**Kick-off: palm-sized tracked rover with a pickup body**

We run robotics days in schools and museums and build our own kit. The hired toys can't be repaired on site, and they don't survive a season. I want our own small radio-controlled tracked rover, about 20 a year.

Pupils drive it from tablets over an indoor course of painted boards, thin carpet and dry grit. It must:

- fit our carrying case's compartments, 170 × 120 × 70 mm, and weigh under 200 g empty
- carry a 50 g cargo block, up to 35 × 50 mm in plan, on an open bed
- run at 0.1 to 0.2 m/s on the level, so that pupils can follow it, and turn on the spot
- cross 10 mm battens and climb the 15 degree ramps
- drive for an hour on a charge, then recharge overnight from our 5 V USB-C leads
- have a power switch that a teacher can reach without tools.

It should read as a pickup truck at a glance, with a see-through cab and four 6 mm headlamp openings. No lamps are wanted. Pupils will pick it up by the body, so expect rough fingers.

Tracks get damaged. An instructor must be able to change one between sessions with a screwdriver, without opening the body.

Aim for 60 euros a rover in materials and bought parts. Our education team writes the firmware, but the electronics are part of this job.

We have a general prototype workshop: laser cutter, lathe, small mill, sheet bending, several kinds of 3D printer and an electronics bench. Outside suppliers do moulding, casting, turned parts and plating, and the usual catalogues cover fasteners, motors and batteries.

---

**What the course asks of the drive**

I take 190 g for the rover and 50 g for the cargo, so it weighs 2.4 N laden. On the 15 degree ramp it needs 2.4 × sin 15 = 0.62 N from both tracks together. That is little. Grip will set the limit, since the ramp needs a friction coefficient of tan 15 = 0.27.

A 22 mm drive wheel feeds 69 mm of track a turn, so 0.1 to 0.2 m/s means 87 to 174 rpm. A 150:1 N20 gearmotor at about 125 rpm gives 0.14 m/s. Its rated 0.035 N m pulls 3.2 N a track, and the 0.13 N m it stalls at behind its bridge pulls 11.8 N. The stall figure sizes the track and the frames.

**Two motors across the tail**

A continuous 9 g servo is the other cheap drive. Its mounting ear reaches about 11 mm from the shaft, but the tail wall's inside is 8.5 mm from the drive axis. Two N20 motors lie end to end instead. With their tags they take 51.6 mm, which sets the hull's width at 53 mm. Frames, tracks and screw heads bring the whole to 105.8 mm, inside the case's 120.

**A loop that can climb and turn**

A low, flat loop on 21 mm wheels would put the front axle at 14.5 mm and meet a 10 mm batten almost square on. I raise the idler's axle to 26.5 mm, with the first road wheel 14 mm behind it and 15.5 below, so the track meets the batten on a sloping run. The belly clears the ground by 14.4 mm.

The road wheels stand 93.5 mm apart and the tracks 81 mm. This nearly square footprint helps it turn on the spot. Suspension would add arms and pivots on each side for a 2.4 N vehicle, so the road wheels run on fixed steel pins.

**One printed loop instead of 47 links**

Pinned links would mean 47 pieces a track, each with a pin. I print each track as one loop on its edge: 47 cleats joined by three ribbons, 0.2 mm thick and 1.2 wide, which act as hinges.

The material is PETG. TPU grips better, but through the same 0.72 mm² of ribbon it would stretch by several per cent at rated pull and lose its pitch. PETG stretches about 0.2 % (3.2 N / 0.72 mm² / 2,000 MPa), and the rover then needs only one kind of filament. Bare PETG would climb only about 12 of the ramp's 15 degrees, so the cleats' ridges are brushed with liquid rubber before a track is fitted, on spares too. The pull stays with the PETG ribbons.

The ribbons are free over 6 mm between cleats. Round the idler they strain by 0.1 × 0.66 / 6 = 1.1 %. Stall adds 11.8 / 0.72 = 16 MPa. Together that leaves PETG little in hand, so the track is a wearing part. Fatigue comes on top: at 0.14 m/s the loop goes round about 1,550 times an hour.

**A drive wheel held at both ends**

The wheel has ten pockets, each for one cleat's lug. A D bore and a set screw in a trapped nut hold it on the motor's shaft.

On the shaft alone, the track would pull 14 mm outside the small gearbox bush. I press a 3 mm steel stub into the wheel's outer end, in a reamed seat, and run it in a stay 21 mm from the bush. The stay then takes 14/21, two thirds, of the load. It is also the rear spacer between the frame plates, so it costs no extra fastening.

**Frames that slide to free the track**

A separate idler adjuster would need its own slide and lock. Instead each frame slides as a whole: a side plate and an inner plate, with the pins shut in between them. Two M3 screws clamp it to pads on the hull. It moves back 4.5 mm, which lets the 2 mm lugs ride over the drive wheel's rim, and forward 0.8 mm to take up slack.

With both runs at stall pull the frame sees 24 N. At a friction coefficient of 0.2 that needs 120 N of clamping, or 60 N a screw. An M3 screw gives that at about 0.04 N m (0.2 × 60 N × 3 mm), but clamped PETG creeps, so the tightening torque is to be set by the grip left after weeks under load. The stay remains on its screw, in line with the fixed drive wheel, while the plates slide past it.

**Hull and pickup body**

At 20 a year, a mould would swallow the cost aim. Hull, top, plates, wheels and covers are all printed in PETG. This asks for a flat face to print on, undersides that need little support, and drilled or reamed holes for the two steel stubs.

The hull's walls are 2 mm. Three would add about 18 g (140 cm² × 0.1 cm × 1.27 g/cm³), more than the 10 g left under the mass limit.

The top is one piece with an open cab and a bed 60 mm long and 43 wide. The roof stands at 61 mm. Two pegs locate the top and two M3 screws hold it on.

Slender struts from the roof to the rails would be only trim. One would bear about 6 N from the side by estimate, and a hard squeeze could break it, so there are none. In a bed open at the tail, only friction would hold the block on the way up a ramp. A tailgate 2 mm thick closes it, as high as the rails. The bed's screw head stands 0.6 mm proud, and a flat block could rock on it, so two ribs 1 mm high run along the bed and carry the block.

**Power from one cell**

Running takes about 2 W, so an hour needs 2 Wh. One 800 mAh cell at 3.7 V holds 3 Wh and weighs 16 g. It lies in the nose to balance the motors. The motors' high-power winding is quick enough at 3.7 V, so there is no step-up converter, and I fit no encoders. Both choices serve the cost aim.

One board carries the charger, a 2.5 A fuse, two motor bridges and the radio module. Only the bare board with its connectors, USB-C socket and switch is in the model yet; circuit diagram, layout and parts list must follow before release. With both motors stalled the cell gives 1.9 A. The slide switch is rated at only 0.5 A, so it controls transistors and not the motor current. Switch and USB-C socket are reached through the belly. All leads stay inside the hull, and none crosses a moving joint.

**Building and servicing it**

1. Melt the six inserts into the hull, then screw in the board and the motors.
2. Build each frame on its side plate. The drive wheel goes in before the inner plate closes, since its drum can't pass the plate's slot.
3. Put the frame over the motor's shaft, start the side screws and tighten the set screw.
4. With the frame back, roll the track on. Slide the frame forward and clamp it.
5. Plug in the motors and fit their cover. Fit the cell and its cover, plug the cell in, and close the top.

To change a track, the instructor loosens two side screws and repeats step 4. A drive wheel comes off only after its track, which covers the set screw.

**Check against the brief**

- **Case:** met. 153.3 × 105.8 × 61 mm with the frames fully forward.
- **Mass:** 190 g by estimate, with sparse infill. With only 10 g left, the limit isn't shown yet: the sliced weights are to be added up and a rover weighed. If it is over, the frame plates must be lightened.
- **Cargo:** the block fits, and 0.5 N is a light load. It lies on the ribs, 0.4 mm above the screw head, and the tailgate stops it on the way up a ramp.
- **Speed:** 0.14 m/s running free, and about 0.10 at rated torque (0.14 × (1 − 0.035 / 0.13)), just at the lower limit; the drag of new track hinges is to be tested.
- **Turning on the spot:** opposite track speeds do it; scrub on carpet is to be tested.
- **Battens:** the belly clears them by 4.4 mm; climbing them laden is to be tested.
- **Ramp:** met by estimate, thanks to the rubber coat. I take a friction coefficient of 0.5 for rubber on painted board, which holds up to arctan 0.5 = 27 degrees. The coat's grip and wear are to be tested on the ramp, with grit on it.
- **Running time:** 1.5 hours by reckoning (3 Wh / 2 W); to be tested.
- **Charging:** 800 mAh at 0.26 A takes three to four hours; to be tested.
- **Switch:** reached through the belly without tools. Its knob ends 0.1 mm inside the belly, so how well a finger moves it is to be tested.
- **Pickup look:** met, with open windows and four 6 mm lamp holes.
- **Grit:** the shaft slots and the switch's well are closed off, but windows and lamp holes are open; to be tested.
- **Handling:** there are no slender struts to break. The cab's pillars are to be tested with a hard squeeze from the side, and wheels and bores for a season's wear.
- **Track change:** met in tools and access. The life of a track is to be tested, as is the time a change takes.
- **Cost:** not costed, so the 60 euros stay open until the parts list is priced, before release. Printing, the one-piece track, plain motors and the single cell serve it.

Three more weak spots remain. A blocked track can set its hinges, and stall loads the printed D bore hard, so the firmware is to cut a motor that stalls for 2 s. That shortens the load on the bore but doesn't lower it, so its pressure at 0.13 N m must still be worked out. In reverse the slack loop may jump at about 7 N by estimate, against 3.2 N at rated torque but 11.8 N at stall. A blocked track may thus jump before its motor stalls, so the firmware is also to hold each motor to 0.4 A in reverse. Against 0.9 A at stall, that leaves a pull of about 11.8 × 0.4 / 0.9 = 5.2 N. I give both limits to the education team; the one for reverse is to be tested.

design.py (build123d, millimetres) builds the pieces and their assembly, and ends with product, the parts list, where each made piece names the folder of its shop programs. Its other words: bodies: what moves as one, the first standing still; joins: how the copies of a body hold; joints: a tree, each at 0 in the pose drawn; holds_by: the pair that keeps a setting, or hand, or load; flexible: thin and springy; stops: copies that meet at the end of a range; couples: gears, screws, belts and cables; rolls: how it runs on the floor; cables: drawn only; order: each copy with the way it comes from, and how far; show: about six seconds of the product at work; along: threaded on before the wire is fixed; carries: the load of its use; yearly: how many are made in a year; spec: the ratings, loads, sizes and flows of such a product; drives: what moves each axis; tools: tool points with their payload. Part 1 of 2:

FILE: design.py
"""A printed, skid-steered tracked rover. x points to the tail, y to the right, z up."""

import math

from build123d import *


# Running gear
AXLE_Z = 26.5  # drive wheels, idlers and side screws
DRIVE_X, IDLER_X = 60.5, -62.5
ROAD_X = (-48.5, 45)
IDLER_D, ROAD_WHEEL_D = 21, 14
DRIVE_D = 22  # ten pitches of the track go round it
TRACK_Y = 40.5  # middle of each track
WHEEL_W, WHEEL_EDGE, WHEEL_BLEND = 13, 0.5, 1
GROOVE_W, GROOVE_DEPTH = 7, 2.4  # V groove that guides the lugs
PIN_D, PIN_L, PIN_PLAY, SEAT_PLAY = 3, 18, 0.3, 0.2  # ISO 2338 axle pins, shut in between the two plates
LEAD_IN = 0.4
EDGE_R, SEAM_EDGE = 0.6, 0.3  # hull and top

# Track: one print. Three strands, printed with the cleats, are its hinges and take all the pull
CLEATS, TRACK_W, CLEAT_H = 47, 22, 4
SHOE_L = 5
SHOE_T = 1.3  # thick enough at its edges to roof the strands' reliefs
RIDGE_W, RIDGE_R, CHEVRON, FLANK_H = 1.9, 0.6, 2.6, 2.4
LUG_T, LUG_W, LUG_H, LUG_R = 1.4, 6, 2, 0.5
STRAND_T, STRAND_W = 0.2, 1.2  # flat ribbons, thin enough for PETG to bend round the wheels
STRAND_Z = (-9.2, 0, 9.2)  # their middle lies on the shoes' inner face
RELIEF_H, RELIEF_W = 0.6, 2.4  # a strand bends freely in the shoes' reliefs, from one shoe's land to the next
LAND_L, LAND_W, LAND_H = 0.9, 1.6, 0.3  # the lands stand proud of the strands: they anchor them, and keep them off the plates' edges
FRONT_BOW_R, REAR_BOW_R = 30, 26  # the ring's own spring bows the rising runs outward
ROAD_Z = CLEAT_H + ROAD_WHEEL_D / 2

# Drive wheel
DRIVE_Y, DRUM_Y = 29.8, 32.4  # the faces of hub and drum toward the hull
POCKETS, POCKET_MOUTH, POCKET_ROOT = 10, 3.8, 2  # one lug in each
BORE_PLAY = 0.2  # D bore for the 3 mm shaft of an N20 gearmotor
GRUB_Z, GRUB_L, NUT_R = 5.8, 6, 7  # set screw, and the outer face of its trapped lock nut
NUT_PLAY = 0.1  # the trap's walls hold the nut by two flats against the drag of its nylon ring
STUB_L, STUB_GRIP, STUB_PLAY = 10, 0.02, 0.1  # ISO 2338 pin, pressed into the wheel, which runs in the stay
STAY_W, STAY_T = 9, 2  # the stay carries the wheel's outer end from the rear side screw
RAIL_W, RAIL_H = 2, 1.6  # guide it on the side plate

# Track frames
PLATE_Y, PLATE_T, PLATE_EDGE = 50.5, 2, 0.4
PLATE_REAR_X, PLATE_END_R, PLATE_CORNER_R = 58.5, 9, 5.5
SCREW_X = (-35, 35)
SLOT_TRAVEL = 4.5  # the frames slide back by this, which lets the tracks off
TAKE_UP = 0.8  # and forward by this, which flattens the loop's bows; the heads cover this end of the slots
SLOT_R = 0.6
INNER_Y, INNER_T, INNER_REAR_X = 30, 2, 59.5  # inner plates, which run on over the drive wheels' faces
HUB_D, END_PLAY = 7, 0.3  # thrust bosses round the axle pins, and the drive wheel's hub
SPACER_W, SPACER_SEAT = 8.4, 0.9  # the front spacer sits in the inner plate and keeps the axle pins square
DRIVE_ROOM = 1  # of the drive wheel's hub in the inner plate, and between motor mount and track

# Hull
HULL_W = 53
WALL = 2
KNEE_Z, SEAM_Z, END_X, BROW_X = 23, 35, 71, -65
BELLY_Z, BELLY_X = 14.4, 59
LAMP_D, LAMP_Z, LAMP_Y = 6, 28.5, (14, 21)
PAD_L, PAD_H = 14, 9  # the track frames bear on these
POST_D = 8
PEG_D, PEG_H, PEG_X, PEG_Y, PEG_PLAY, PEG_SOCKET = 2.4, 1.8, 68.4, 23, 0.4, 2  # locate the top
MOUNT_W, MOUNT_T, MOUNT_WEB = 17, 2.5, 1.5  # motor mounts; the web lets the screws through the gearbox's plate and no further
CRADLE_Z, CRADLE_GAP = 28.5, 8  # the gap is room for the motors' tags
FIT = 0.15  # play a side in pockets
RIB_T, RIB_Z, BAY_CORNER = 1.6, 25.8, 3  # walls of the cell's bay
BULKHEAD_X = 7.2  # under the cab's back
NOTCH_W, NOTCH_H, NOTCH_Y = 4, 4, 19.4  # the cell's leads pass bay and bulkhead here
COVER_T, COVER_LAP = 1.6, 0.8  # covers of cell and motors

# Top
BED_Z, RAIL_Z, ROOF_Z = 37.8, 44.7, 61
RAIL_Y, ROOF_Y, BED_Y = 25.3, 20.5, 21.6  # half widths
BED_WALL = 2  # the tailgate, and the rails at their tops
BED_RIB_Y, BED_RIB_H = (7, 9), 1  # two ribs carry the cargo clear of the screw's head
ROOF_FRONT_X, ROOF_REAR_X, ROOF_T = -31.3, 3, 2
BONNET_X, BONNET_Z, COWL_Z = -64, 37, 38.7
DASH_X, DASH_Z = -49.5, 40.8
BACK_ANGLE = 14.5  # from upright. The windscreen and its pillars lean 45 degrees
CAB_WALL = 2.7
HEADER_Z, SILL_Z, LOW_SILL_Z, SILL_STEP_X = 57.6, 46, 43.8, -30.8
A_PILLAR, B_PILLAR, C_PILLAR, B_PILLAR_X = 4.3, 3.4, 3.4, -11.5
TOP_SCREW_X, TOP_SEAT_Z, TOP_SINK_D = (-58.5, 32), 36, 6.6
TOP_HOLE_D, TOP_SLOT_L = 3.6, 4.2  # ISO 273 coarse; the bonnet's hole, far from the pegs, is a slot

# Screws
M3, M3_CLEAR, M3_HEAD = 3, 3.4, (5.6, 2.4)  # ISO 7045
SIDE_SCREW_L, TOP_SCREW_L = 25, 6
INSERT_D, INSERT_L, INSERT_HOLE = 4, 5, 6.5  # M3 heat-set inserts
NUT_AF, NUT_T, NUT_H = 5.5, 2.4, 4  # ISO 10511 M3
MOTOR_SCREW_D, MOTOR_SCREW_L, MOTOR_SCREW_CLEAR, MOTOR_SCREW_SINK = 1.6, 2.5, 1.8, 3.6
BOARD_SCREW_D, BOARD_SCREW_L, BOARD_PILOT, PILOT_DEPTH = 2.2, 6.5, 1.7, 5.5

# N20 gearmotor, which fits the tail where the ear of a 9 g servo would stand out of it
MOTOR_W, MOTOR_H, GEARBOX_L, CAN_L = 12, 10, 9, 15
SHAFT_D, SHAFT_FLAT, SHAFT_L, BUSH_D, BUSH_L = 3, 2.5, 10, 4, 0.7
MOTOR_HOLES, GEAR_PLATE_T, END_BOSS_D = 9, 1, 5
TAG_SPAN, TAG_L, TAG_W, TAG_T = 7, 1.8, 1.5, 0.3

# Cell and controller
CELL_T, CELL_W, CELL_L, CELL_X = 8, 25, 42, -40.5  # an 802540 with its protection board, flat in the nose against the motors' weight
CELL_PLAY = 0.8
COVER_SCREW_Y = 10
FOAM_T, FOAM_W, FOAM_L, FOAM_R = 2, 8, 30, 1  # squeezed by 30 %
BOARD_X, BOARD_Z, BOARD_L, BOARD_W, BOARD_T, BOARD_R = 30, 21, 43, 47, 1.6, 2  # the aerial lies at the middle of its front edge, 15 clear of screws, cell and motors
BOARD_HOLES = [(-6, 20.3), (18.3, -20.3)]  # this and the next five: from the board's middle
BOARD_RESTS = [(18.3, 20.3), (-18.3, -20.3)]
CELL_SOCKET_AT = (-12.5, 17)
MOTOR_SOCKET_AT = [(18.5, -10.5), (18.5, 10.5)]
SWITCH_AT = (0, -14)
USB_AT = (11.5, -13.5)
BOARD_HOLE_D, STANDOFF_D, POST_PLAY = 2.4, 5.4, 0.6
EH = dict(pitch=2.5, length=7.5, width=3.8, high=6, mated=8.1)  # JST EH, two poles
ZH = dict(pitch=1.5, length=4.5, width=3.5, high=4.5, mated=5.6)  # JST ZH, two poles
SOCKET_WALL, SOCKET_FLOOR, PLUG_GRIP = 0.5, 1.5, 0.04
SWITCH_L, SWITCH_W, SWITCH_H, KNOB, KNOB_H, SWITCH_TRAVEL = 8.6, 3.7, 3.5, 1.5, 3, 2  # SS12D00
USB_L, USB_W, USB_H, USB_MOUTH, USB_TONGUE = 8.94, 3.16, 6.5, (8.34, 2.56, 6.2), (6.7, 0.7, 4.5)  # USB Type-C receptacle

HULL_Y = HULL_W / 2
FLOOR_Z = BELLY_Z + WALL
STAY_Y = PLATE_Y - PLATE_T  # its face toward the side plate
STUB_Y = STAY_Y - END_PLAY - STUB_L
DRIVE_W = STAY_Y - STAY_T - END_PLAY - DRIVE_Y
BAY_W, BAY_L = CELL_W + CELL_PLAY, CELL_L + CELL_PLAY
COVER_HOLES = [(k * (BAY_W + STANDOFF_D) / 2, k * COVER_SCREW_Y) for k in (-1, 1)]  # from the cell's middle
AXLES = [(IDLER_X, AXLE_Z), *((x, ROAD_Z) for x in ROAD_X)]
SIDES = {"left": -1, "right": 1}
UP = (Align.CENTER, Align.CENTER, Align.MIN)
DOWN = (Align.CENTER, Align.CENTER, Align.MAX)


def tan(degrees):
    return math.tan(math.radians(degrees))


def toward(centre, distance, degrees):
    return Vector(*centre) + Vector(distance, 0).rotate(Axis.Z, degrees)


def both_sides(half):
    """A closed outline from its right half."""
    return [*half, *((-y, z) for y, z in reversed(half))]


def block(side_view, end_view):
    """The solid that has these two outlines, (x, z) and (y, z)."""
    with BuildPart() as part:
        with BuildSketch(Plane.XZ):
            Polygon(*side_view, align=None)
        extrude(amount=HULL_W, both=True)
        with BuildSketch(Plane.YZ):
            Polygon(*end_view, align=None)
        extrude(amount=2 * END_X, both=True, mode=Mode.INTERSECT)
    return part.part


def flank(side, y, x=0, z=0):
    """A plane on the left (-1) or right (1) side that looks outward, with its y upward."""
    return Plane((x, side * y, z), x_dir=(-side, 0, 0), z_dir=(0, side, 0))


def make_hull():
    inside = HULL_Y - WALL
    pocket_w = MOTOR_W + 2 * FIT
    with BuildPart() as hull:
        with BuildSketch(Plane.XZ) as side_view:
            Polygon((-BELLY_X, BELLY_Z), (BELLY_X, BELLY_Z), (END_X, KNEE_Z), (END_X, SEAM_Z), (BROW_X, SEAM_Z), (-END_X, KNEE_Z), align=None)
        extrude(amount=HULL_Y, both=True)
        offset(amount=-WALL, openings=hull.faces().sort_by(Axis.Z)[-1], kind=Kind.INTERSECTION)
        corners = hull.edges().filter_by(lambda e: abs(e.center().Y) > HULL_Y - 0.01 and BELLY_Z + 1 < e.center().Z < SEAM_Z - 1)
        fillet(corners, EDGE_R)
        chamfer(hull.faces().sort_by(Axis.Z)[-1].outer_wire().edges(), SEAM_EDGE)

        # Cradle for the two motors, which lie end to end across the tail
        front, rear = DRIVE_X - pocket_w / 2 - WALL, END_X - WALL
        with BuildSketch(Plane.XZ.offset(CRADLE_GAP / 2)):
            Polygon((front, BELLY_Z), (rear, BELLY_Z), (rear, SEAM_Z), (DRIVE_X, SEAM_Z), (DRIVE_X, CRADLE_Z), (front, CRADLE_Z), align=None)
            add(side_view.sketch_local, mode=Mode.INTERSECT)
        cradle = extrude(amount=inside - CRADLE_GAP / 2)
        mirror(cradle, Plane.XZ)

        # Motor mounts and frame pads, their undersides at 45 degrees
        low_motor = AXLE_Z - MOTOR_H / 2
        with BuildPart(mode=Mode.PRIVATE) as mounts:
            with BuildSketch(Plane.YZ.offset(DRIVE_X)):
                Polygon(*both_sides([(HULL_Y, low_motor - MOUNT_T), (HULL_Y + MOUNT_T, low_motor), (HULL_Y + MOUNT_T, SEAM_Z)]), align=None)
                Rectangle(2 * inside, 4 * SEAM_Z, mode=Mode.SUBTRACT)
            extrude(amount=MOUNT_W / 2, both=True)
            # Their corners are bevelled clear of the tracks
            clear = DRIVE_D / 2 - DRIVE_ROOM
            with BuildSketch(Plane.YZ.offset(DRIVE_X)):
                Polygon(*both_sides([(HULL_Y + MOUNT_T, AXLE_Z), (HULL_Y + MOUNT_T, AXLE_Z + clear), (inside, AXLE_Z + clear + MOUNT_T + WALL)]), align=None)
            revolve(axis=Axis((DRIVE_X, 0, AXLE_Z), (0, 1, 0)), mode=Mode.INTERSECT)
            extrude(side_view.sketch, amount=HULL_W, both=True, mode=Mode.INTERSECT)
        add(mounts.part)
        low, proud = AXLE_Z - PAD_H / 2, INNER_Y - HULL_Y
        with BuildSketch(*(Plane.YZ.offset(x) for x in SCREW_X)):
            Polygon((HULL_Y, low - proud), (INNER_Y, low), (INNER_Y, low + PAD_H), (HULL_Y, low + PAD_H), align=None)
            mirror(about=Plane.YZ)
        extrude(amount=PAD_L / 2, both=True)

        # N20 pocket, open upward, with slots for the shafts and seats for the face screws
        with Locations((DRIVE_X, 0, low_motor - FIT)):
            Box(pocket_w, HULL_W, SEAM_Z, align=UP, mode=Mode.SUBTRACT)
        with BuildSketch(Plane.XZ):
            with Locations((DRIVE_X, SEAM_Z)):
                SlotCenterToCenter(2 * (SEAM_Z - AXLE_Z), BUSH_D + 2 * FIT, rotation=90)
            with Locations((DRIVE_X - MOTOR_HOLES / 2, AXLE_Z), (DRIVE_X + MOTOR_HOLES / 2, AXLE_Z)):
                Circle(MOTOR_SCREW_CLEAR / 2)
        extrude(amount=HULL_W, both=True, mode=Mode.SUBTRACT)
        with BuildSketch(*(flank(side, HULL_Y + MOUNT_WEB, DRIVE_X, AXLE_Z) for side in (-1, 1))):
            SlotCenterToCenter(MOTOR_HOLES, MOTOR_SCREW_SINK)
        extrude(amount=MOUNT_T, mode=Mode.SUBTRACT)
        lips = hull.edges().filter_by(Axis.Y).filter_by_position(Axis.Z, CRADLE_Z, CRADLE_Z).group_by(Axis.X)[-1]
        chamfer(lips, LEAD_IN)

        # Bay for the cell, with bosses for its cover, and the bulkhead ahead of the board
        with BuildSketch(Plane.XY.offset(FLOOR_Z)):
            with Locations((CELL_X, 0)):
                Rectangle(BAY_W + 2 * RIB_T, 2 * inside)
                with Locations(*COVER_HOLES):
                    Circle(STANDOFF_D / 2)
                Rectangle(BAY_W, BAY_L, mode=Mode.SUBTRACT)
                Rectangle(BAY_W - 2 * BAY_CORNER, 2 * inside, mode=Mode.SUBTRACT)
        extrude(amount=RIB_Z - FLOOR_Z)
        with BuildSketch(Plane.XY.offset(RIB_Z - LEAD_IN)):
            with Locations((CELL_X, 0)):
                Rectangle(BAY_W, BAY_L)
        extrude(amount=LEAD_IN, taper=-45, mode=Mode.SUBTRACT)
        with Locations((BULKHEAD_X, 0, FLOOR_Z)):
            Box(RIB_T, 2 * inside, SEAM_Z - FLOOR_Z, align=UP)
        with Locations((CELL_X + (BAY_W + RIB_T) / 2, NOTCH_Y, RIB_Z), (BULKHEAD_X, NOTCH_Y, SEAM_Z)):
            Box(RIB_T, NOTCH_W, NOTCH_H, align=DOWN, mode=Mode.SUBTRACT)

        # Posts for the top's screws, standoffs for the board, pegs for the top
        with BuildPart(mode=Mode.PRIVATE) as posts:
            with Locations(*((x, 0, BELLY_Z) for x in TOP_SCREW_X)):
                Cylinder(POST_D / 2, SEAM_Z - BELLY_Z, align=UP)
            extrude(side_view.sketch, amount=HULL_Y, both=True, mode=Mode.INTERSECT)
        add(posts.part)
        with BuildSketch(Plane.XY.offset(FLOOR_Z)):
            with Locations((BOARD_X, 0)), Locations(*BOARD_HOLES, *BOARD_RESTS):
                Circle(STANDOFF_D / 2)
        extrude(amount=BOARD_Z - FLOOR_Z)
        with BuildSketch(Plane.XY.offset(SEAM_Z)):
            with Locations((PEG_X, -PEG_Y), (PEG_X, PEG_Y)):
                Circle(PEG_D / 2)
        extrude(amount=PEG_H)
        chamfer(hull.edges().group_by(Axis.Z)[-1], LEAD_IN)

        # Holes for heat-set inserts and tapping screws
        with Locations(*((x, 0, SEAM_Z) for x in TOP_SCREW_X)):
            CounterSinkHole(INSERT_D / 2, INSERT_D / 2 + LEAD_IN, INSERT_HOLE, 90)
        with Locations(*(flank(side, INNER_Y, x, AXLE_Z) for side in (-1, 1) for x in SCREW_X)):
            CounterSinkHole(INSERT_D / 2, INSERT_D / 2 + LEAD_IN, INSERT_HOLE, 90)
        with Locations((BOARD_X, 0, BOARD_Z)), Locations(*BOARD_HOLES):
            CounterSinkHole(BOARD_PILOT / 2, BOARD_SCREW_D / 2, PILOT_DEPTH, 90)
        with Locations((CELL_X, 0, RIB_Z)), Locations(*COVER_HOLES):
            CounterSinkHole(BOARD_PILOT / 2, BOARD_SCREW_D / 2, PILOT_DEPTH, 90)

        # Finger well for the power switch, whose collar meets the board, keeps dirt out and ties the post to the wall
        well = Plane((BOARD_X + SWITCH_AT[0], SWITCH_AT[1], BELLY_Z))
        with BuildSketch(well):
            SlotOverall(2 * SWITCH_L + 2 * RIB_T, SWITCH_L + 2 * RIB_T, rotation=90)
            with Locations((0, -SWITCH_AT[1])):
                Rectangle(POST_D, inside, align=(Align.CENTER, Align.MAX))
        extrude(amount=BOARD_Z - BELLY_Z)
        with BuildSketch(well):
            SlotOverall(2 * SWITCH_L, SWITCH_L, rotation=90)
        extrude(amount=BOARD_Z - BELLY_Z, mode=Mode.SUBTRACT)

        # The charging socket fills its opening, flush with the belly
        with BuildSketch(Plane((BOARD_X + USB_AT[0], USB_AT[1], BELLY_Z))):
            SlotOverall(USB_L + 2 * END_PLAY, USB_W + 2 * END_PLAY, rotation=90)
        extrude(amount=WALL, mode=Mode.SUBTRACT)
        chamfer(hull.edges(Select.LAST).group_by(Axis.Z)[-1], LEAD_IN)

        # Lamp holes
        with BuildSketch(Plane.YZ.offset(-END_X)):
            with Locations(*((side * y, LAMP_Z) for side in (-1, 1) for y in LAMP_Y)):
                Circle(LAMP_D / 2)
        extrude(amount=END_X - BELLY_X, mode=Mode.SUBTRACT)
    return hull.part


def make_top():
    def screen(z, behind=0):
        return ROOF_FRONT_X - (ROOF_Z - z) + behind, z

    def back(z, ahead=0):
        return ROOF_REAR_X + (ROOF_Z - z) * tan(BACK_ANGLE) - ahead, z

    def pillar(z, ahead=0):
        return B_PILLAR_X - (HEADER_Z - z) - ahead, z

    with BuildPart() as top:
        add(block(
            [(BROW_X, SEAM_Z), (END_X, SEAM_Z), (END_X, RAIL_Z), back(RAIL_Z), back(ROOF_Z), screen(ROOF_Z), screen(COWL_Z), (BONNET_X, BONNET_Z)],
            both_sides([(HULL_Y, SEAM_Z), (RAIL_Y, RAIL_Z), (ROOF_Y, ROOF_Z)])))
        cab_edges = top.edges().filter_by_position(Axis.X, BONNET_X, 0).filter_by_position(Axis.Z, DASH_Z, ROOF_Z + 1)
        fillet(cab_edges - cab_edges.filter_by(Axis.X).group_by(Axis.Z)[0], EDGE_R)
        fillet(top.edges().group_by(Axis.X)[-1].filter_by(lambda e: abs(e.center().Y) > BED_Y), EDGE_R)
        chamfer(top.edges().group_by(Axis.Z)[0], SEAM_EDGE)

        # The cab, open below and at the windscreen
        ceiling = ROOF_Z - ROOF_T
        add(block(
            [(DASH_X, SEAM_Z), back(SEAM_Z, CAB_WALL), back(ceiling, CAB_WALL), screen(ceiling, A_PILLAR), screen(HEADER_Z, A_PILLAR), screen(HEADER_Z, -1), screen(DASH_Z, -1), (DASH_X, DASH_Z)],
            both_sides([(HULL_Y - CAB_WALL, SEAM_Z), (RAIL_Y - CAB_WALL, RAIL_Z), (ROOF_Y - CAB_WALL, ROOF_Z)])), mode=Mode.SUBTRACT)

        # The bed with its two ribs, between cab, rails and tailgate
        tail, rib_top = END_X - BED_WALL, BED_Z + BED_RIB_H
        inner, outer = BED_RIB_Y
        add(block(
            [back(BED_Z), (tail, BED_Z), (tail, RAIL_Z), back(RAIL_Z)],
            both_sides([(inner, BED_Z), (inner, rib_top), (outer, rib_top), (outer, BED_Z), (BED_Y, BED_Z), (RAIL_Y - BED_WALL, RAIL_Z)])), mode=Mode.SUBTRACT)

        # Side windows
        with BuildSketch(Plane.XZ):
            Polygon(screen(LOW_SILL_Z, A_PILLAR), (SILL_STEP_X - (SILL_Z - LOW_SILL_Z), LOW_SILL_Z), (SILL_STEP_X, SILL_Z), pillar(SILL_Z, B_PILLAR), pillar(HEADER_Z, B_PILLAR), screen(HEADER_Z, A_PILLAR), align=None)
            Polygon(pillar(SILL_Z), back(SILL_Z, C_PILLAR), back(HEADER_Z, C_PILLAR), pillar(HEADER_Z), align=None)
        extrude(amount=HULL_Y, both=True, mode=Mode.SUBTRACT)

        with Locations(*((x, 0, COWL_Z) for x in TOP_SCREW_X)):
            CounterBoreHole(TOP_HOLE_D / 2, TOP_SINK_D / 2, COWL_Z - TOP_SEAT_Z, COWL_Z - SEAM_Z)
        with BuildSketch(Plane((TOP_SCREW_X[0], 0, SEAM_Z))):
            SlotOverall(TOP_SLOT_L, TOP_HOLE_D)
        extrude(amount=TOP_SEAT_Z - SEAM_Z, mode=Mode.SUBTRACT)

        # Sockets for the hull's pegs
        with Locations(*(Plane((PEG_X, y, SEAM_Z), z_dir=(0, 0, -1)) for y in (-PEG_Y, PEG_Y))):
            Hole((PEG_D + PEG_PLAY) / 2, PEG_SOCKET)
    return top.part


def plate_outline(rear_x):
    with BuildSketch() as outline:
        with Locations((IDLER_X, AXLE_Z), (rear_x, AXLE_Z)):
            Circle(PLATE_END_R)
        with Locations(*AXLES[1:]):
            Circle(PLATE_CORNER_R)
        ends = [((IDLER_X, AXLE_Z), PLATE_END_R), *((at, PLATE_CORNER_R) for at in AXLES[1:]), ((rear_x, AXLE_Z), PLATE_END_R)]
        corners = []
        for (a, ra), (b, rb) in zip(ends, ends[1:] + ends[:1]):
            normal = math.degrees(math.atan2(b[1] - a[1], b[0] - a[0]) - math.acos((ra - rb) / math.dist(a, b)))
            corners += [toward(a, ra, normal), toward(b, rb, normal)]
        Polygon(*corners, align=None)
    return outline.sketch


def slot(width, x):
    """Round-ended, about what stands at x on the hull, for the frame's whole travel."""
    with BuildSketch() as sketch:
        with Locations((x + (TAKE_UP - SLOT_TRAVEL) / 2, AXLE_Z)):
            SlotCenterToCenter(TAKE_UP + SLOT_TRAVEL, width)
    return sketch.sketch


def screw_slots():
    with BuildSketch() as sketch:
        with Locations(*((x + (TAKE_UP - SLOT_TRAVEL) / 2, AXLE_Z) for x in SCREW_X)):
            RectangleRounded(TAKE_UP + SLOT_TRAVEL + M3_CLEAR, M3_CLEAR, SLOT_R)
    return sketch.sketch


def make_right_side_plate():
    """Outer face on z = 0."""
    hub = PLATE_Y - TRACK_Y - WHEEL_W / 2 - END_PLAY
    with BuildPart() as plate:
        extrude(plate_outline(PLATE_REAR_X), amount=PLATE_T)
        chamfer(plate.edges().group_by(Axis.Z)[0], PLATE_EDGE)

        # Rails for the wheel stay
        with BuildSketch():
            with Locations(((SCREW_X[1] + PLATE_REAR_X) / 2, AXLE_Z)), GridLocations(0, STAY_W + 2 * FIT + RAIL_W, 1, 2):
                Rectangle(PLATE_REAR_X - SCREW_X[1], RAIL_W)
        extrude(amount=PLATE_T + RAIL_H)
        chamfer(plate.edges().group_by(Axis.Z)[-1], LEAD_IN)

        # Front spacer to the inner plate, and bosses with seats for the axle pins
        extrude(slot(SPACER_W, SCREW_X[0]), amount=PLATE_Y - INNER_Y - INNER_T + SPACER_SEAT)
        chamfer(plate.edges().group_by(Axis.Z)[-1], SEAM_EDGE)
        with BuildSketch():
            with Locations(*AXLES):
                Circle(HUB_D / 2)
        extrude(amount=hub)
        with Locations((0, 0, hub)), Locations(*AXLES):
            CounterSinkHole((PIN_D + SEAT_PLAY) / 2, PIN_D / 2 + LEAD_IN, hub - (PLATE_Y - TRACK_Y - PIN_L / 2), 90)

        extrude(screw_slots(), amount=PLATE_Y, mode=Mode.SUBTRACT)
    return plate.part


def make_left_side_plate():
    with BuildPart() as plate:
        add(mirror(make_right_side_plate(), Plane.YZ, mode=Mode.PRIVATE))
    return plate.part


def make_left_inner_plate():
    """The face toward the hull on z = 0."""
    hub = TRACK_Y - WHEEL_W / 2 - END_PLAY - INNER_Y
    with BuildPart() as plate:
        extrude(plate_outline(INNER_REAR_X), amount=INNER_T)
        chamfer(plate.edges().group_by(Axis.Z)[0], PLATE_EDGE)

        # Way for the drive wheel's hub
        extrude(slot(HUB_D + DRIVE_ROOM, DRIVE_X), amount=INNER_T, mode=Mode.SUBTRACT)

        # Bosses with seats for the axle pins
        with BuildSketch():
            with Locations(*AXLES):
                Circle(HUB_D / 2)
        extrude(amount=hub)
        with Locations((0, 0, hub)), Locations(*AXLES):
            CounterSinkHole((PIN_D + SEAT_PLAY) / 2, PIN_D / 2 + LEAD_IN, hub - (TRACK_Y - PIN_L / 2 - INNER_Y) + END_PLAY, 90)

        # Seat for the side plate's spacer
        with BuildSketch(Plane.XY.offset(INNER_T)):
            add(slot(SPACER_W + 2 * FIT, SCREW_X[0]))
        extrude(amount=-SPACER_SEAT, mode=Mode.SUBTRACT)

        extrude(screw_slots(), amount=INNER_T, mode=Mode.SUBTRACT)
    return plate.part


def make_right_inner_plate():
    with BuildPart() as plate:
        add(mirror(make_left_inner_plate(), Plane.YZ, mode=Mode.PRIVATE))
    return plate.part


def make_wheel_stay():
    """The rear spacer, which stays with its screw while the plates slide, and an arm to the drive wheel's stub axle; the arm's outer face on z = 0"""
    reach = DRIVE_X - SCREW_X[1]
    with BuildPart() as stay:
        with BuildSketch():
            with Locations((reach / 2, 0)):
                SlotCenterToCenter(reach, STAY_W)
        extrude(amount=STAY_T)
        Cylinder(STAY_W / 2, STAY_Y - INNER_Y - INNER_T, align=UP)
        chamfer(stay.edges().group_by(Axis.Z)[0], SEAM_EDGE)
        Hole(M3_CLEAR / 2)
        with Locations((reach, 0, STAY_T)):
            CounterSinkHole((PIN_D + STUB_PLAY) / 2, PIN_D / 2 + END_PLAY, STAY_T, 90)
    return stay.part


def free_wheel(diameter):
    """Two rims with the lugs' groove between them; the middle on z = 0."""
    r, bore = diameter / 2, (PIN_D + PIN_PLAY) / 2
    half = [(bore, WHEEL_W / 2 - LEAD_IN), (bore + LEAD_IN, WHEEL_W / 2), (r - WHEEL_BLEND, WHEEL_W / 2), (r, WHEEL_W / 2 - WHEEL_BLEND), (r, GROOVE_W / 2), (r - GROOVE_DEPTH, GROOVE_W / 2 - GROOVE_DEPTH)]
    with BuildPart() as wheel:
        with BuildSketch(Plane.XZ) as section:
            Polygon(*half, *((x, -z) for x, z in reversed(half)), align=None)
            shoulders = section.vertices().group_by(Axis.X)[-1].sort_by(Axis.Y)
            fillet([shoulders[0], shoulders[-1]], 2 * WHEEL_BLEND)
        revolve(axis=Axis.Z)
    return wheel.part


def make_idler():
    return free_wheel(IDLER_D)


def make_road_wheel():
    return free_wheel(ROAD_WHEEL_D)


def make_drive_wheel():
    """The hub's face on z = 0; a pocket and the set screw lie on +x."""
    r, root, middle, drum = DRIVE_D / 2, DRIVE_D / 2 - GROOVE_DEPTH, TRACK_Y - DRIVE_Y, DRUM_Y - DRIVE_Y
    with BuildPart() as wheel:
        with Locations((0, 0, drum)):
            Cylinder(r, DRIVE_W - drum, align=UP)
        chamfer(wheel.edges().filter_by(GeomType.CIRCLE), WHEEL_EDGE)

        # The hub reaches through the inner plate
        Cylinder(HUB_D / 2, drum, align=UP)
        chamfer(wheel.edges().group_by(Axis.Z)[0], LEAD_IN)

        # Flared pockets that push the lugs
        with BuildPart(mode=Mode.PRIVATE) as pocket:
            with BuildSketch(Plane.YZ.offset(root)):
                Rectangle(POCKET_ROOT, GROOVE_W - 2 * GROOVE_DEPTH)
            with BuildSketch(Plane.YZ.offset(r)):
                Rectangle(POCKET_MOUTH, GROOVE_W)
            loft(ruled=True)
        with Locations((0, 0, middle)), PolarLocations(0, POCKETS):
            add(pocket.part, mode=Mode.SUBTRACT)

        # Groove for the track's middle strand
        with BuildSketch(Plane.XZ):
            with Locations((r, middle)):
                Rectangle(RELIEF_H, RELIEF_W)
        revolve(axis=Axis.Z, mode=Mode.SUBTRACT)

        # D bore, which takes the whole of the longest N20 shaft, nut trap and way for the set screw
        with BuildSketch():
            Circle((SHAFT_D + BORE_PLAY) / 2)
            with Locations((SHAFT_FLAT - SHAFT_D / 2 + BORE_PLAY / 2, 0)):
                Rectangle(SHAFT_D, 2 * SHAFT_D, align=(Align.MIN, Align.CENTER), mode=Mode.SUBTRACT)
        extrude(amount=HULL_Y + SHAFT_L + BORE_PLAY / 2 - DRIVE_Y, mode=Mode.SUBTRACT)
        chamfer(wheel.faces().sort_by(Axis.Z)[0].inner_wires()[0].edges(), LEAD_IN)
        with BuildSketch(Plane.YZ.offset(NUT_R)):
            with Locations((0, GRUB_Z)):
                RegularPolygon((NUT_AF + NUT_PLAY) / 2, 6, major_radius=False, rotation=30)
            Rectangle(NUT_AF + NUT_PLAY, 2 * GRUB_Z)
        extrude(amount=-NUT_H - BORE_PLAY, mode=Mode.SUBTRACT)
        with BuildSketch(Plane.YZ):
            with Locations((0, GRUB_Z)):
                Circle((M3 + BORE_PLAY) / 2)
        extrude(amount=r, mode=Mode.SUBTRACT)

        # Seat for the stub axle
        with Locations((0, 0, DRIVE_W)):
            CounterSinkHole((PIN_D - STUB_GRIP) / 2, PIN_D / 2 + LEAD_IN, DRIVE_Y + DRIVE_W - STUB_Y, 90)
    return wheel.part


def track_path(height=0):
    """The loop at this height above its inner face, in (x, z), from the top of the drive wheel forward and round."""
    drive = (DRIVE_X, AXLE_Z)
    end, idler, road = (d / 2 for d in (DRIVE_D, IDLER_D, ROAD_WHEEL_D))

    def bow(radius, a, ra, b, rb):
        """Centre of the arc that touches both wheels, and the angles at which it does."""
        da, db, d = radius - ra, radius - rb, math.dist(a, b)
        centre = toward(a, da, math.degrees(math.atan2(b[1] - a[1], b[0] - a[0]) + math.acos((da**2 + d**2 - db**2) / (2 * da * d))))
        return centre, *(math.degrees(math.atan2(z - centre.Y, x - centre.X)) % 360 for x, z in (a, b))

    top = math.degrees(math.acos((idler - end) / (DRIVE_X - IDLER_X)))
    front, leave_idler, meet_road = bow(FRONT_BOW_R, AXLES[0], idler, AXLES[1], road)
    rear, leave_road, meet_drive = bow(REAR_BOW_R, AXLES[2], road, drive, end)
    with BuildLine() as path:
        Line(toward(drive, end + height, top), toward(AXLES[0], idler + height, top))
        CenterArc(AXLES[0], idler + height, top, leave_idler - top)
        CenterArc(front, FRONT_BOW_R + height, leave_idler, meet_road - leave_idler)
        CenterArc(AXLES[1], road + height, meet_road, 270 - meet_road)
        Line(toward(AXLES[1], road + height, 270), toward(AXLES[2], road + height, 270))
        CenterArc(AXLES[2], road + height, 270, leave_road - 270)
        CenterArc(rear, REAR_BOW_R + height, leave_road, meet_drive - leave_road)
        CenterArc(drive, end + height, meet_drive, 360 + top - meet_drive)
    return Wire(path.edges())


def cleat():
    """Its inner face on y = 0; -x is the way of travel."""
    with BuildPart() as part:
        # Chevron ridge, its point leading, with flanks that run down to the shoe's edges
        for z, x in ((-TRACK_W / 2, CHEVRON / 2), (0, -CHEVRON / 2), (TRACK_W / 2, CHEVRON / 2)):
            with BuildSketch(Plane.XY.offset(z)) as section:
                ridge = [(x + u, y) for u, y in both_sides([(RIDGE_W / 2, FLANK_H), (RIDGE_R, CLEAT_H)])]
                Polygon((SHOE_L / 2, 0), (SHOE_L / 2, SHOE_T), *ridge, (-SHOE_L / 2, SHOE_T), (-SHOE_L / 2, 0), align=None)
                fillet(section.vertices().group_by(Axis.Y)[-1], RIDGE_R)
        loft(ruled=True)

        # Round-tipped lug for the drive wheel's pockets and the free wheels' grooves
        with BuildPart():
            with BuildSketch() as side_view:
                Rectangle(LUG_T, LUG_H, align=(Align.CENTER, Align.MAX))
                fillet(side_view.vertices().group_by(Axis.Y)[0], LUG_R)
            extrude(amount=LUG_W / 2, both=True)
            with BuildSketch(Plane.YZ):
                Polygon((0, -LUG_W / 2), (0, LUG_W / 2), (-LUG_H, LUG_W / 2 - LUG_H), (-LUG_H, LUG_H - LUG_W / 2), align=None)
            extrude(amount=LUG_T, both=True, mode=Mode.INTERSECT)

        # Reliefs for the strands, on both sides of the land that holds them
        with Locations(*((way * (SHOE_L + LAND_L) / 2, 0, z) for way in (-1, 1) for z in STRAND_Z)):
            Box(SHOE_L, 2 * RELIEF_H, RELIEF_W, mode=Mode.SUBTRACT)
        with Locations(*((0, 0, z) for z in STRAND_Z)):
            Box(LAND_L, 2 * LAND_H, LAND_W)
    return part.part


def make_track():
    """Cleats and strands in one, its middle on z = 0."""
    path, one = track_path(), cleat()
    places = [Location(Plane(path @ (n / CLEATS), x_dir=-(path % (n / CLEATS)), z_dir=(0, 0, 1))) for n in range(CLEATS)]
    with BuildPart() as track:
        with BuildSketch(*(Plane.XY.offset(z) for z in STRAND_Z)):
            make_face(track_path(STRAND_T / 2).edges())
            make_face(track_path(-STRAND_T / 2).edges(), mode=Mode.SUBTRACT)
        extrude(amount=STRAND_W / 2, both=True)
        with Locations(*places):
            add(one)
    return track.part


def make_motor_cover():
    """Lies on both gearboxes and fills the shafts' slots in the hull; its face toward the top on z = 0"""
    under_top = SEAM_Z - FIT
    with BuildPart() as cover:
        with BuildSketch():
            Rectangle(MOTOR_W, HULL_W - 2 * FIT)
            Rectangle(BUSH_D, HULL_W + 2 * MOUNT_T)
        extrude(amount=under_top - AXLE_Z - MOTOR_H / 2)
        with Locations((0, 0, COVER_T - LEAD_IN)):  # way for the motors' leads
            Box(MOTOR_W, HULL_W - 2 * (GEARBOX_L + WALL), MOTOR_H, align=UP, mode=Mode.SUBTRACT)
        with BuildSketch():
            with GridLocations(0, HULL_W + MOUNT_T + FIT, 1, 2):
                Rectangle(BUSH_D, MOUNT_T - FIT)
        extrude(amount=under_top - AXLE_Z - BUSH_D / 2 - END_PLAY)
        chamfer(cover.edges().group_by(Axis.Z)[-1].filter_by(Axis.Y), LEAD_IN)
    return cover.part


def make_cell_cover():
    """Shuts the cell in its bay, under the open cab"""
    with BuildPart() as cover:
        with BuildSketch():
            RectangleRounded(BAY_W + 2 * COVER_LAP, HULL_W - 2 * (WALL + END_PLAY), BOARD_R)
            with Locations(*COVER_HOLES):
                Circle(STANDOFF_D / 2)
                Circle(BOARD_HOLE_D / 2, mode=Mode.SUBTRACT)
        extrude(amount=COVER_T)
    return cover.part


def make_board():
    """The bare controller board"""
    with BuildPart() as board:
        with BuildSketch():
            RectangleRounded(BOARD_L, BOARD_W, BOARD_R)
            with Locations((TOP_SCREW_X[1] - BOARD_X, 0)):
                Circle((POST_D + POST_PLAY) / 2, mode=Mode.SUBTRACT)
            with Locations(*BOARD_HOLES):
                Circle(BOARD_HOLE_D / 2, mode=Mode.SUBTRACT)
        extrude(amount=BOARD_T)
    return board.part


def make_cell_pad():
    """Foam under the cover that holds the cell down"""
    with BuildPart() as pad:
        with BuildSketch():
            RectangleRounded(FOAM_W, FOAM_L, FOAM_R)
        extrude(amount=FOAM_T)
    return pad.part


# Bought parts
def pan_screw(d, length, head_d, head_h, point=0.12):
    """Cross-recessed; the head bears on z = 0."""
    with BuildPart() as screw:
        with BuildSketch(Plane.XZ):
            with BuildLine():
                Polyline((0.29 * head_d, head_h), (0, head_h), (0, -length), (0.38 * d, -length), (d / 2, point * d - length), (d / 2, 0), (head_d / 2, 0), (head_d / 2, 0.45 * head_h))
                TangentArc((head_d / 2, 0.45 * head_h), (0.29 * head_d, head_h), tangent=(0, 1))
            make_face()
        revolve(axis=Axis.Z)
        with BuildSketch(Plane.XZ, Plane.YZ):
            Polygon((-0.1 * head_d, 0.35 * head_h), (0.1 * head_d, 0.35 * head_h), (0.27 * head_d, head_h), (-0.27 * head_d, head_h), align=None)
        extrude(amount=0.12 * d, both=True, mode=Mode.SUBTRACT)
    return screw.part


def make_side_screw():
    return pan_screw(M3, SIDE_SCREW_L, *M3_HEAD)


def make_top_screw():
    return pan_screw(M3, TOP_SCREW_L, *M3_HEAD)


def make_motor_screw():
    return pan_screw(MOTOR_SCREW_D, MOTOR_SCREW_L, 3.2, 1.3)


def make_board_screw():
    return pan_screw(BOARD_SCREW_D, BOARD_SCREW_L, 4.2, 1.8, point=0.8)


def make_set_screw():
    with BuildPart() as screw:
        Cylinder(M3 / 2, GRUB_L, align=DOWN)
        chamfer(screw.edges().group_by(Axis.Z)[0], 0.35)
        with BuildSketch():
            RegularPolygon(0.75, 6, major_radius=False)
        extrude(amount=-2, mode=Mode.SUBTRACT)
    return screw.part


def make_nut():
    with BuildPart() as nut:
        with BuildSketch():
            RegularPolygon(NUT_AF / 2, 6, major_radius=False)
        extrude(amount=NUT_T)
        Cylinder(NUT_AF / 2 - FIT, NUT_H, align=UP)
        chamfer(nut.edges().group_by(Axis.Z)[-1], LEAD_IN)
        Hole(M3 / 2)
    return nut.part


def make_insert():
    with BuildPart() as insert:
        Cylinder(INSERT_D / 2, INSERT_L, align=DOWN)
        Hole(M3 / 2)
    return insert.part


def dowel(length):
    with BuildPart() as pin:
        Cylinder(PIN_D / 2, length, align=UP)
        chamfer(pin.edges().filter_by(GeomType.CIRCLE), 0.3)
    return pin.part


def make_axle_pin():
    return dowel(PIN_L)


def make_stub_axle():
    return dowel(STUB_L)


def make_gearmotor():
    """Gearbox and motor of an N20; its face on z = 0"""
    with BuildPart() as motor:
        with BuildSketch():
            RectangleRounded(MOTOR_W - 1, MOTOR_H - 2, 2)
        extrude(amount=-GEARBOX_L)
        with BuildSketch(*(Plane.XY.offset(-k * (GEARBOX_L - GEAR_PLATE_T) / 2) for k in range(3))):
            RectangleRounded(MOTOR_W, MOTOR_H, 0.6)
        extrude(amount=-GEAR_PLATE_T)
        with BuildSketch(Plane.XY.offset(-GEARBOX_L)):
            Circle(MOTOR_W / 2)
            Rectangle(MOTOR_W, MOTOR_H, mode=Mode.INTERSECT)
        extrude(amount=-CAN_L)
        with BuildSketch(Plane.XY.offset(-GEARBOX_L - CAN_L)):
            Circle(END_BOSS_D / 2)
            with GridLocations(TAG_SPAN, 0, 2, 1):
                Rectangle(TAG_T, TAG_W)
        extrude(amount=-TAG_L)
        Cylinder(BUSH_D / 2, BUSH_L, align=UP)
        with Locations((0, 0, BUSH_L)):
            Hole(SHAFT_D / 2 + 0.03, GEARBOX_L / 2 + BUSH_L)
        with GridLocations(MOTOR_HOLES, 0, 2, 1):  # tapped through the front plate, and open behind it
            Hole(MOTOR_SCREW_D / 2, 2 * GEAR_PLATE_T)
    return motor.part


def make_motor_shaft():
    """The N20's output, its flat toward +x"""
    with BuildPart() as shaft:
        with Locations((0, 0, -GEARBOX_L / 2)):
            Cylinder(SHAFT_D / 2, GEARBOX_L / 2 + SHAFT_L, align=UP)
        chamfer(shaft.edges().group_by(Axis.Z)[-1], 0.3)
        with Locations((SHAFT_FLAT - SHAFT_D / 2, 0, 2 * BUSH_L)):
            Box(SHAFT_D, SHAFT_D, SHAFT_L, align=(Align.MIN, Align.CENTER, Align.MIN), mode=Mode.SUBTRACT)
    return shaft.part


def make_cell():
    with BuildPart() as cell:
        Box(CELL_W, CELL_L, CELL_T, align=UP)
        fillet(cell.edges().filter_by(Axis.Y), 1.5)
    return cell.part


def socket(pitch, length, width, high, mated):
    """An upright header with a keyway in one wall"""
    with BuildPart() as part:
        Box(width, length, high, align=UP)
        with BuildSketch(Plane.XY.offset(high)):
            Rectangle(width - 2 * SOCKET_WALL, length - 2 * SOCKET_WALL)
            Rectangle(width / 2, pitch, align=(Align.MIN, Align.CENTER))
        extrude(amount=SOCKET_FLOOR - high, mode=Mode.SUBTRACT)
    return part.part


def plug(pitch, length, width, high, mated):
    """The keyed plug, drawn as it sits in its header"""
    with BuildPart() as part:
        with BuildSketch(Plane.XY.offset(SOCKET_FLOOR)):
            Rectangle(width - 2 * SOCKET_WALL, length - 2 * SOCKET_WALL + PLUG_GRIP)
            Rectangle(width / 2, pitch, align=(Align.MIN, Align.CENTER))
        extrude(amount=high - SOCKET_FLOOR)
        with Locations((0, 0, high)):
            Box(width, length, mated - high, align=UP)
    return part.part


def make_cell_socket():
    return socket(**EH)


def make_cell_plug():
    return plug(**EH)


def make_motor_socket():
    return socket(**ZH)


def make_motor_plug():
    return plug(**ZH)


def make_charging_socket():
    """Hangs under the board, its mouth downward"""
    with BuildPart() as usb:
        with BuildSketch():
            SlotOverall(USB_L, USB_W, rotation=90)
        extrude(amount=-USB_H)
        with BuildSketch(Plane.XY.offset(-USB_H)):
            SlotOverall(*USB_MOUTH[:2], rotation=90)
        extrude(amount=USB_MOUTH[2], mode=Mode.SUBTRACT)
        with Locations((0, 0, USB_MOUTH[2] - USB_H)):
            Box(*USB_TONGUE, rotation=(0, 0, 90), align=DOWN)
    return usb.part


def make_power_switch():
    """Hangs under the board"""
    with BuildPart() as switch:
        Box(SWITCH_W, SWITCH_L, SWITCH_H, align=DOWN)
        with Locations((0, 0, -1)):
            Box(KNOB + 1.1, 2 * KNOB + SWITCH_TRAVEL, 2, align=DOWN, mode=Mode.SUBTRACT)
            Box(KNOB + 0.1, KNOB + SWITCH_TRAVEL + 0.2, SWITCH_H, align=DOWN, mode=Mode.SUBTRACT)
    return switch.part


def make_switch_slider():
    with BuildPart() as slider:
        with Locations((0, 0, -1.05)):
            Box(KNOB + 1, 2 * KNOB, 1.9, align=DOWN)
            Box(KNOB, KNOB, SWITCH_H + KNOB_H - 1.05, align=DOWN)
    return slider.part


def on_board(at, z=BOARD_T):
    return Pos(BOARD_X + at[0], at[1], BOARD_Z + z)


def on_shaft(side, y):
    """On a drive's axis, with the shaft's flat upward."""
    return Location(flank(side, y, DRIVE_X, AXLE_Z)) * Rot(0, 0, 90)

if __name__ == "__main__":
    track, idler, road_wheel, drive_wheel, pin = make_track(), make_idler(), make_road_wheel(), make_drive_wheel(), make_axle_pin()
    motor, shaft, motor_screw, nut, set_screw = make_gearmotor(), make_motor_shaft(), make_motor_screw(), make_nut(), make_set_screw()
    side_screw, top_screw, board_screw, insert = make_side_screw(), make_top_screw(), make_board_screw(), make_insert()
    motor_socket, motor_plug = make_motor_socket(), make_motor_plug()
    stay, stub = make_wheel_stay(), make_stub_axle()
    sides = SIDES.values()
    assembly = Compound(children=[
        Location() * make_hull(),  # Hull-1
        Location() * make_top(),  # Top-1
        Location(flank(1, -PLATE_Y)) * make_left_side_plate(),  # Left side plate-1
        Location(flank(-1, -PLATE_Y)) * make_right_side_plate(),  # Right side plate-1
        Location(flank(-1, INNER_Y)) * make_left_inner_plate(),  # Left inner plate-1
        Location(flank(1, INNER_Y)) * make_right_inner_plate(),  # Right inner plate-1
        *[Location(Plane.XZ.offset(-s * TRACK_Y)) * track for s in sides],  # Track
        *[Location(flank(s, TRACK_Y, IDLER_X, AXLE_Z)) * idler for s in sides],  # Idler
        *[Location(flank(s, TRACK_Y, x, ROAD_Z)) * road_wheel for s in sides for x in ROAD_X],  # Road wheel
        *[Location(flank(s, TRACK_Y - PIN_L / 2, x, z)) * pin for s in sides for x, z in AXLES],  # Axle pin
        *[on_shaft(s, DRIVE_Y) * drive_wheel for s in sides],  # Drive wheel
        *[on_shaft(s, STUB_Y) * stub for s in sides],  # Stub axle
        *[Location(Plane((SCREW_X[1], s * STAY_Y, AXLE_Z), x_dir=(1, 0, 0), z_dir=(0, -s, 0))) * stay for s in sides],  # Wheel stay
        *[on_shaft(s, DRIVE_Y) * Pos(NUT_R, 0, GRUB_Z) * Rot(0, -90, 0) * nut for s in sides],  # Nut
        *[on_shaft(s, DRIVE_Y) * Pos(SHAFT_FLAT - SHAFT_D / 2 + GRUB_L, 0, GRUB_Z) * Rot(0, 90, 0) * set_screw for s in sides],  # Set screw
        *[Location(flank(s, HULL_Y, DRIVE_X, AXLE_Z)) * motor for s in sides],  # Gearmotor
        *[on_shaft(s, HULL_Y) * shaft for s in sides],  # Motor shaft
        *[Location(flank(s, HULL_Y + MOUNT_WEB, DRIVE_X + k * MOTOR_HOLES / 2, AXLE_Z)) * motor_screw for s in sides for k in (-1, 1)],  # Motor screw
        Pos(DRIVE_X, 0, SEAM_Z - FIT) * Rot(180, 0, 0) * make_motor_cover(),  # Motor cover-1
        *[Location(flank(s, PLATE_Y, x, AXLE_Z)) * side_screw for s in sides for x in SCREW_X],  # Side screw
        *[Location(flank(s, INNER_Y, x, AXLE_Z)) * insert for s in sides for x in SCREW_X],  # Insert
        *[Pos(x, 0, SEAM_Z) * insert for x in TOP_SCREW_X],  # Insert
        *[Pos(x, 0, TOP_SEAT_Z) * top_screw for x in TOP_SCREW_X],  # Top screw
        on_board((0, 0), 0) * make_board(),  # Board-1
        *[on_board(at) * board_screw for at in BOARD_HOLES],  # Board screw
        on_board(CELL_SOCKET_AT) * make_cell_socket(),  # Cell socket-1
        on_board(CELL_SOCKET_AT) * make_cell_plug(),  # Cell plug-1
        *[on_board(at) * motor_socket for at in MOTOR_SOCKET_AT],  # Motor socket
        *[on_board(at) * motor_plug for at in MOTOR_SOCKET_AT],  # Motor plug
        on_board(USB_AT, 0) * make_charging_socket(),  # Charging socket-1
        on_board(SWITCH_AT, 0) * make_power_switch(),  # Power switch-1
        on_board(SWITCH_AT, 0) * Pos(0, SWITCH_TRAVEL / 2) * make_switch_slider(),  # Switch slider-1
        Pos(CELL_X, 0, FLOOR_Z) * make_cell(),  # Cell-1
        Pos(CELL_X, 0, RIB_Z - FOAM_T) * make_cell_pad(),  # Cell pad-1
        Pos(CELL_X, 0, RIB_Z) * make_cell_cover(),  # Cell cover-1
        *[Pos(CELL_X + x, y, RIB_Z + COVER_T) * board_screw for x, y in COVER_HOLES],  # Board screw
    ])

ORANGE = "#ff7a14 plastic"
GEARMOTOR = "N20 gear motor 150:1, high-power winding, at 3.7 V 130 rpm and 0.14 N m, 1 A stalled, shaft 3 x 10 from the face"
STALL, PEAK = 0.14, 0.13  # N m: the bare motor at 3.7 V, and behind its bridge and shunt at 0.9 A
SWITCH = "slide switch SS12D00G3 12 V 0.5 A"


def printed(name, finish=ORANGE):
    return {"folder": name.lower().replace(" ", "_"), "material": "PETG", "finish": finish}


def running_gear(side):
    """Bodies, joints and couples of one track, and the steps that build and mount it."""
    k, sign = list(SIDES).index(side), SIDES[side]
    one = lambda name: f"{name}-{k + 1}"
    two = lambda name: [f"{name}-{2 * k + n}" for n in (1, 2)]
    pins = [f"Axle pin-{3 * k + n}" for n in (1, 2, 3)]
    plate, inner = f"{side.title()} side plate-1", f"{side.title()} inner plate-1"
    drive, frame, tension = f"{side} drive", f"{side} frame", f"{side} tension"
    free = dict(zip((f"{side} idler", f"{side} front road wheel", f"{side} rear road wheel"), (one("Idler"), *two("Road wheel"))))
    out, inward = [0, sign, 0], [0, -sign, 0]

    def hinge(name, on, x, z):
        return {"name": name, "type": "hinge", "on": on, "moves": name, "at": [x, sign * TRACK_Y, z], "axis": [0, -1, 0]}

    return {
        "bodies": {drive: [one("Motor shaft"), one("Drive wheel"), one("Stub axle"), one("Nut"), one("Set screw")], frame: [plate, inner, *pins], **{name: [copy] for name, copy in free.items()}},
        "joins": [[one("Stub axle"), one("Drive wheel"), "press"]],
        "joints": [
            hinge(drive, "hull", DRIVE_X, AXLE_Z),
            {"name": tension, "type": "slide", "on": "hull", "moves": frame, "at": [0, sign * INNER_Y, AXLE_Z], "axis": [1, 0, 0], "range": [-TAKE_UP, SLOT_TRAVEL], "holds_by": [two("Side screw")[0], plate]},
            *(hinge(name, frame, *at) for name, at in zip(free, AXLES))],
        "stops": [{"joint": tension, "at": at, "between": [plate, two("Side screw")[0]]} for at in (-TAKE_UP, SLOT_TRAVEL)],
        "couples": [{"follows": name, "drive": drive, "between": [copy, one("Drive wheel")], "belt": one("Track")} for name, copy in free.items()],
        "drives": [{"joint": drive, "by": [one("Gearmotor"), one("Motor shaft")], "rated": 0.035, "peak": PEAK, "speed": 750}],
        "order": [
            {"put": [one("Gearmotor"), one("Motor shaft")], "from": [0, 0, 1], "travel": 20},
            {"put": two("Motor screw"), "from": out, "travel": 10},
            {"group": f"{side} drive wheel", "steps": [
                {"put": [one("Drive wheel")]},
                {"put": [one("Stub axle")], "from": out, "travel": 12},
                {"put": [one("Nut")], "from": inward, "travel": 10}]},
            {"group": frame, "steps": [
                {"put": [plate]},
                {"put": [*pins, one("Wheel stay")], "from": inward, "travel": 20},
                {"put": list(free.values()), "from": inward, "travel": 20},
                {"put": [f"@{side} drive wheel"], "from": inward, "travel": 20},
                {"put": [inner], "from": inward, "travel": 10}]},
            {"put": [f"@{frame}"], "from": out, "travel": 30},
            {"put": two("Side screw"), "from": out, "travel": 30},
            {"put": [one("Set screw")], "from": [0, 0, 1], "travel": 15},
            # With the frame slid back, the loop is laid in the free wheels' grooves and rolled on over the drive wheel
            {"put": [one("Track")], "in_place": "wound"}],
    }


def lead(d, colour, *way):
    return {"d": d, "finish": f"{colour} plastic", "through": [["hull", list(at), list(heading)] for at, heading in way]}


def cell_leads():
    """26 AWG, from the end of the cell that holds its protection board"""
    x, y, z = on_board(CELL_SOCKET_AT, BOARD_T + EH["mated"]).position
    arch, along, leads = SEAM_Z - 1.2, (1, 0, 0), []
    for colour, k in (("red", 1), ("black", -1)):
        lane = NOTCH_Y + k * NOTCH_W / 5
        leads.append(lead(
            1, colour, ((CELL_X + CELL_W / 2, lane, FLOOR_Z + CELL_T - 1.7), along), ((CELL_X + BAY_W / 2 + 3 * RIB_T, lane, RIB_Z - 2.5), (1, 0, 0.2)),
            ((BULKHEAD_X, lane, arch - 0.5), (1, 0, 0.1)), ((x - 3.2, y + k * EH["pitch"] / 2 + 0.7, arch), (1, -0.4, 0)), ((x, y + k * EH["pitch"] / 2, z), (0, 0, -1))))
    return leads


def motor_leads(side):
    """28 AWG, from a motor's tags over its can to the board"""
    x, y, z = on_board(MOTOR_SOCKET_AT[side > 0], BOARD_T + ZH["mated"]).position
    tag_y, tag_z, arch = side * (HULL_Y - GEARBOX_L - CAN_L - TAG_L / 2), AXLE_Z + TAG_W / 2, SEAM_Z - 2
    front, rear = ((DRIVE_X + k * TAG_SPAN / 2, tag_y, tag_z) for k in (-1, 1))
    near, far = ((x, y + k * side * ZH["pitch"] / 2, z) for k in (-1, 1))
    up, down = (0, 0, 1), (0, 0, -1)
    return [
        lead(0.9, "red", (front, up), (((front[0] + x) / 2, (tag_y + near[1]) / 2, arch - 0.5), (-1, side * 0.7, 0)), (near, down)),
        lead(0.9, "black", (rear, up), ((DRIVE_X - 2, tag_y + side * 2.5, arch), (-1, side * 0.5, 0)), ((x + 5, far[1] - side * 2, arch), (-1, side * 0.5, 0)), (far, down))]


def drive_to(turns, seconds):
    return {"move": {"left drive": 360 * turns, "right drive": 360 * turns, "roll": round(turns * POCKETS * track_path().length / CLEATS)}, "seconds": seconds}


LEFT, RIGHT = map(running_gear, SIDES)


def both(key):
    return LEFT[key] + RIGHT[key]


product = {
    "name": "Tracked rover",
    "yearly": 20,
    "pieces": {
        **{name: printed(name) for name in ("Hull", "Top", "Left side plate", "Right side plate", "Left inner plate", "Right inner plate", "Drive wheel", "Wheel stay", "Idler", "Road wheel", "Motor cover", "Cell cover")},
        "Track": {**printed("Track", "black plastic"), "flexible": True},  # its ridges are brushed with liquid rubber, which is not drawn
        "Board": {"folder": "board", "material": "FR4", "finish": "green plastic"},
        "Cell pad": {"folder": "cell_pad", "material": "foam", "finish": "dark grey foam"},
        "Side screw": {"bought": f"ISO7045 M3x{SIDE_SCREW_L}", "finish": "chrome"},
        "Top screw": {"bought": f"ISO7045 M3x{TOP_SCREW_L}", "finish": "chrome"},
        "Motor screw": {"bought": f"ISO7045 M1.6x{MOTOR_SCREW_L}"},  # with a nylon locking patch
        "Board screw": {"bought": f"TAPPING {BOARD_SCREW_D}x{BOARD_SCREW_L}"},
        "Set screw": {"bought": f"ISO4026 M3x{GRUB_L}"},
        "Nut": {"bought": "ISO10511 M3"},
        "Insert": {"bought": f"INSERT M3x{INSERT_L}"},
        "Axle pin": {"bought": f"ISO2338 {PIN_D}x{PIN_L}"},
        "Stub axle": {"bought": f"ISO2338 {PIN_D}x{STUB_L}"},
        "Gearmotor": {"bought": GEARMOTOR, "material": "steel", "finish": "zinc steel", "grams": 9,
                      "threads": [{"male": False, "d": MOTOR_SCREW_D, "pitch": 0.35, "from": [k * MOTOR_HOLES / 2, 0, 0], "to": [k * MOTOR_HOLES / 2, 0, -GEAR_PLATE_T]} for k in (-1, 1)]},
        "Motor shaft": {"bought": GEARMOTOR, "material": "steel", "finish": "steel", "grams": 1},
        "Cell": {"bought": "LiPo cell 802540 3.7 V 800 mAh 10 C with protection board and thermistor cut-off", "finish": "aluminium", "grams": 16},
        "Cell socket": {"bought": "JST B2B-EH-A header 3 A", "material": "PA6", "finish": "white plastic", "grams": 0.2},
        "Cell plug": {"bought": "JST EHR-2 plug 3 A", "material": "PA6", "finish": "white plastic", "grams": 0.2},
        "Motor socket": {"bought": "JST B2B-ZR header 1 A", "material": "PA6", "finish": "white plastic", "grams": 0.1},
        "Motor plug": {"bought": "JST ZHR-2 plug 1 A", "material": "PA6", "finish": "white plastic", "grams": 0.1},
        "Charging socket": {"bought": "USB-C receptacle GT-USB-7051, upright, 6.5 high, 5 V 3 A", "material": "stainless steel 304", "finish": "steel", "grams": 0.6},
        "Power switch": {"bought": SWITCH, "material": "steel", "finish": "zinc steel", "grams": 0.3},
        "Switch slider": {"bought": SWITCH, "material": "acetal (POM)", "finish": "black plastic", "grams": 0.1},
    },
    "bodies": {"hull": ["Hull-1"], "switch slider": ["Switch slider-1"], **LEFT["bodies"], **RIGHT["bodies"]},
    "joins": [
        *([f"Insert-{n}", "Hull-1", "press"] for n in range(1, 7)),  # knurled, and melted in with a hot iron
        *([part, "Board-1", "solder"] for part in ("Cell socket-1", "Motor socket-1", "Motor socket-2", "Charging socket-1", "Power switch-1")),  # by their pins, which are not drawn
        # The plugs hold by their contacts and a friction catch, and pull out by hand
        ["Cell plug-1", "Cell socket-1", "press"],
        *([f"Motor plug-{n}", f"Motor socket-{n}", "press"] for n in (1, 2)),
        ["Cell pad-1", "Cell cover-1", "glue"],
        *both("joins")],
    "joints": [
        *both("joints"),
        {"name": "power", "type": "slide", "on": "hull", "moves": "switch slider", "at": [BOARD_X + SWITCH_AT[0], SWITCH_AT[1], BOARD_Z - SWITCH_H], "axis": [0, 1, 0], "range": [-SWITCH_TRAVEL, 0], "holds_by": ["Power switch-1", "Switch slider-1"]}],
    "stops": [*both("stops"), *({"joint": "power", "at": at, "between": ["Switch slider-1", "Power switch-1"]} for at in (-SWITCH_TRAVEL, 0))],
    "couples": both("couples"),
    "drives": both("drives"),
    "rolls": {"along": [-1, 0, 0], "wheels": []},
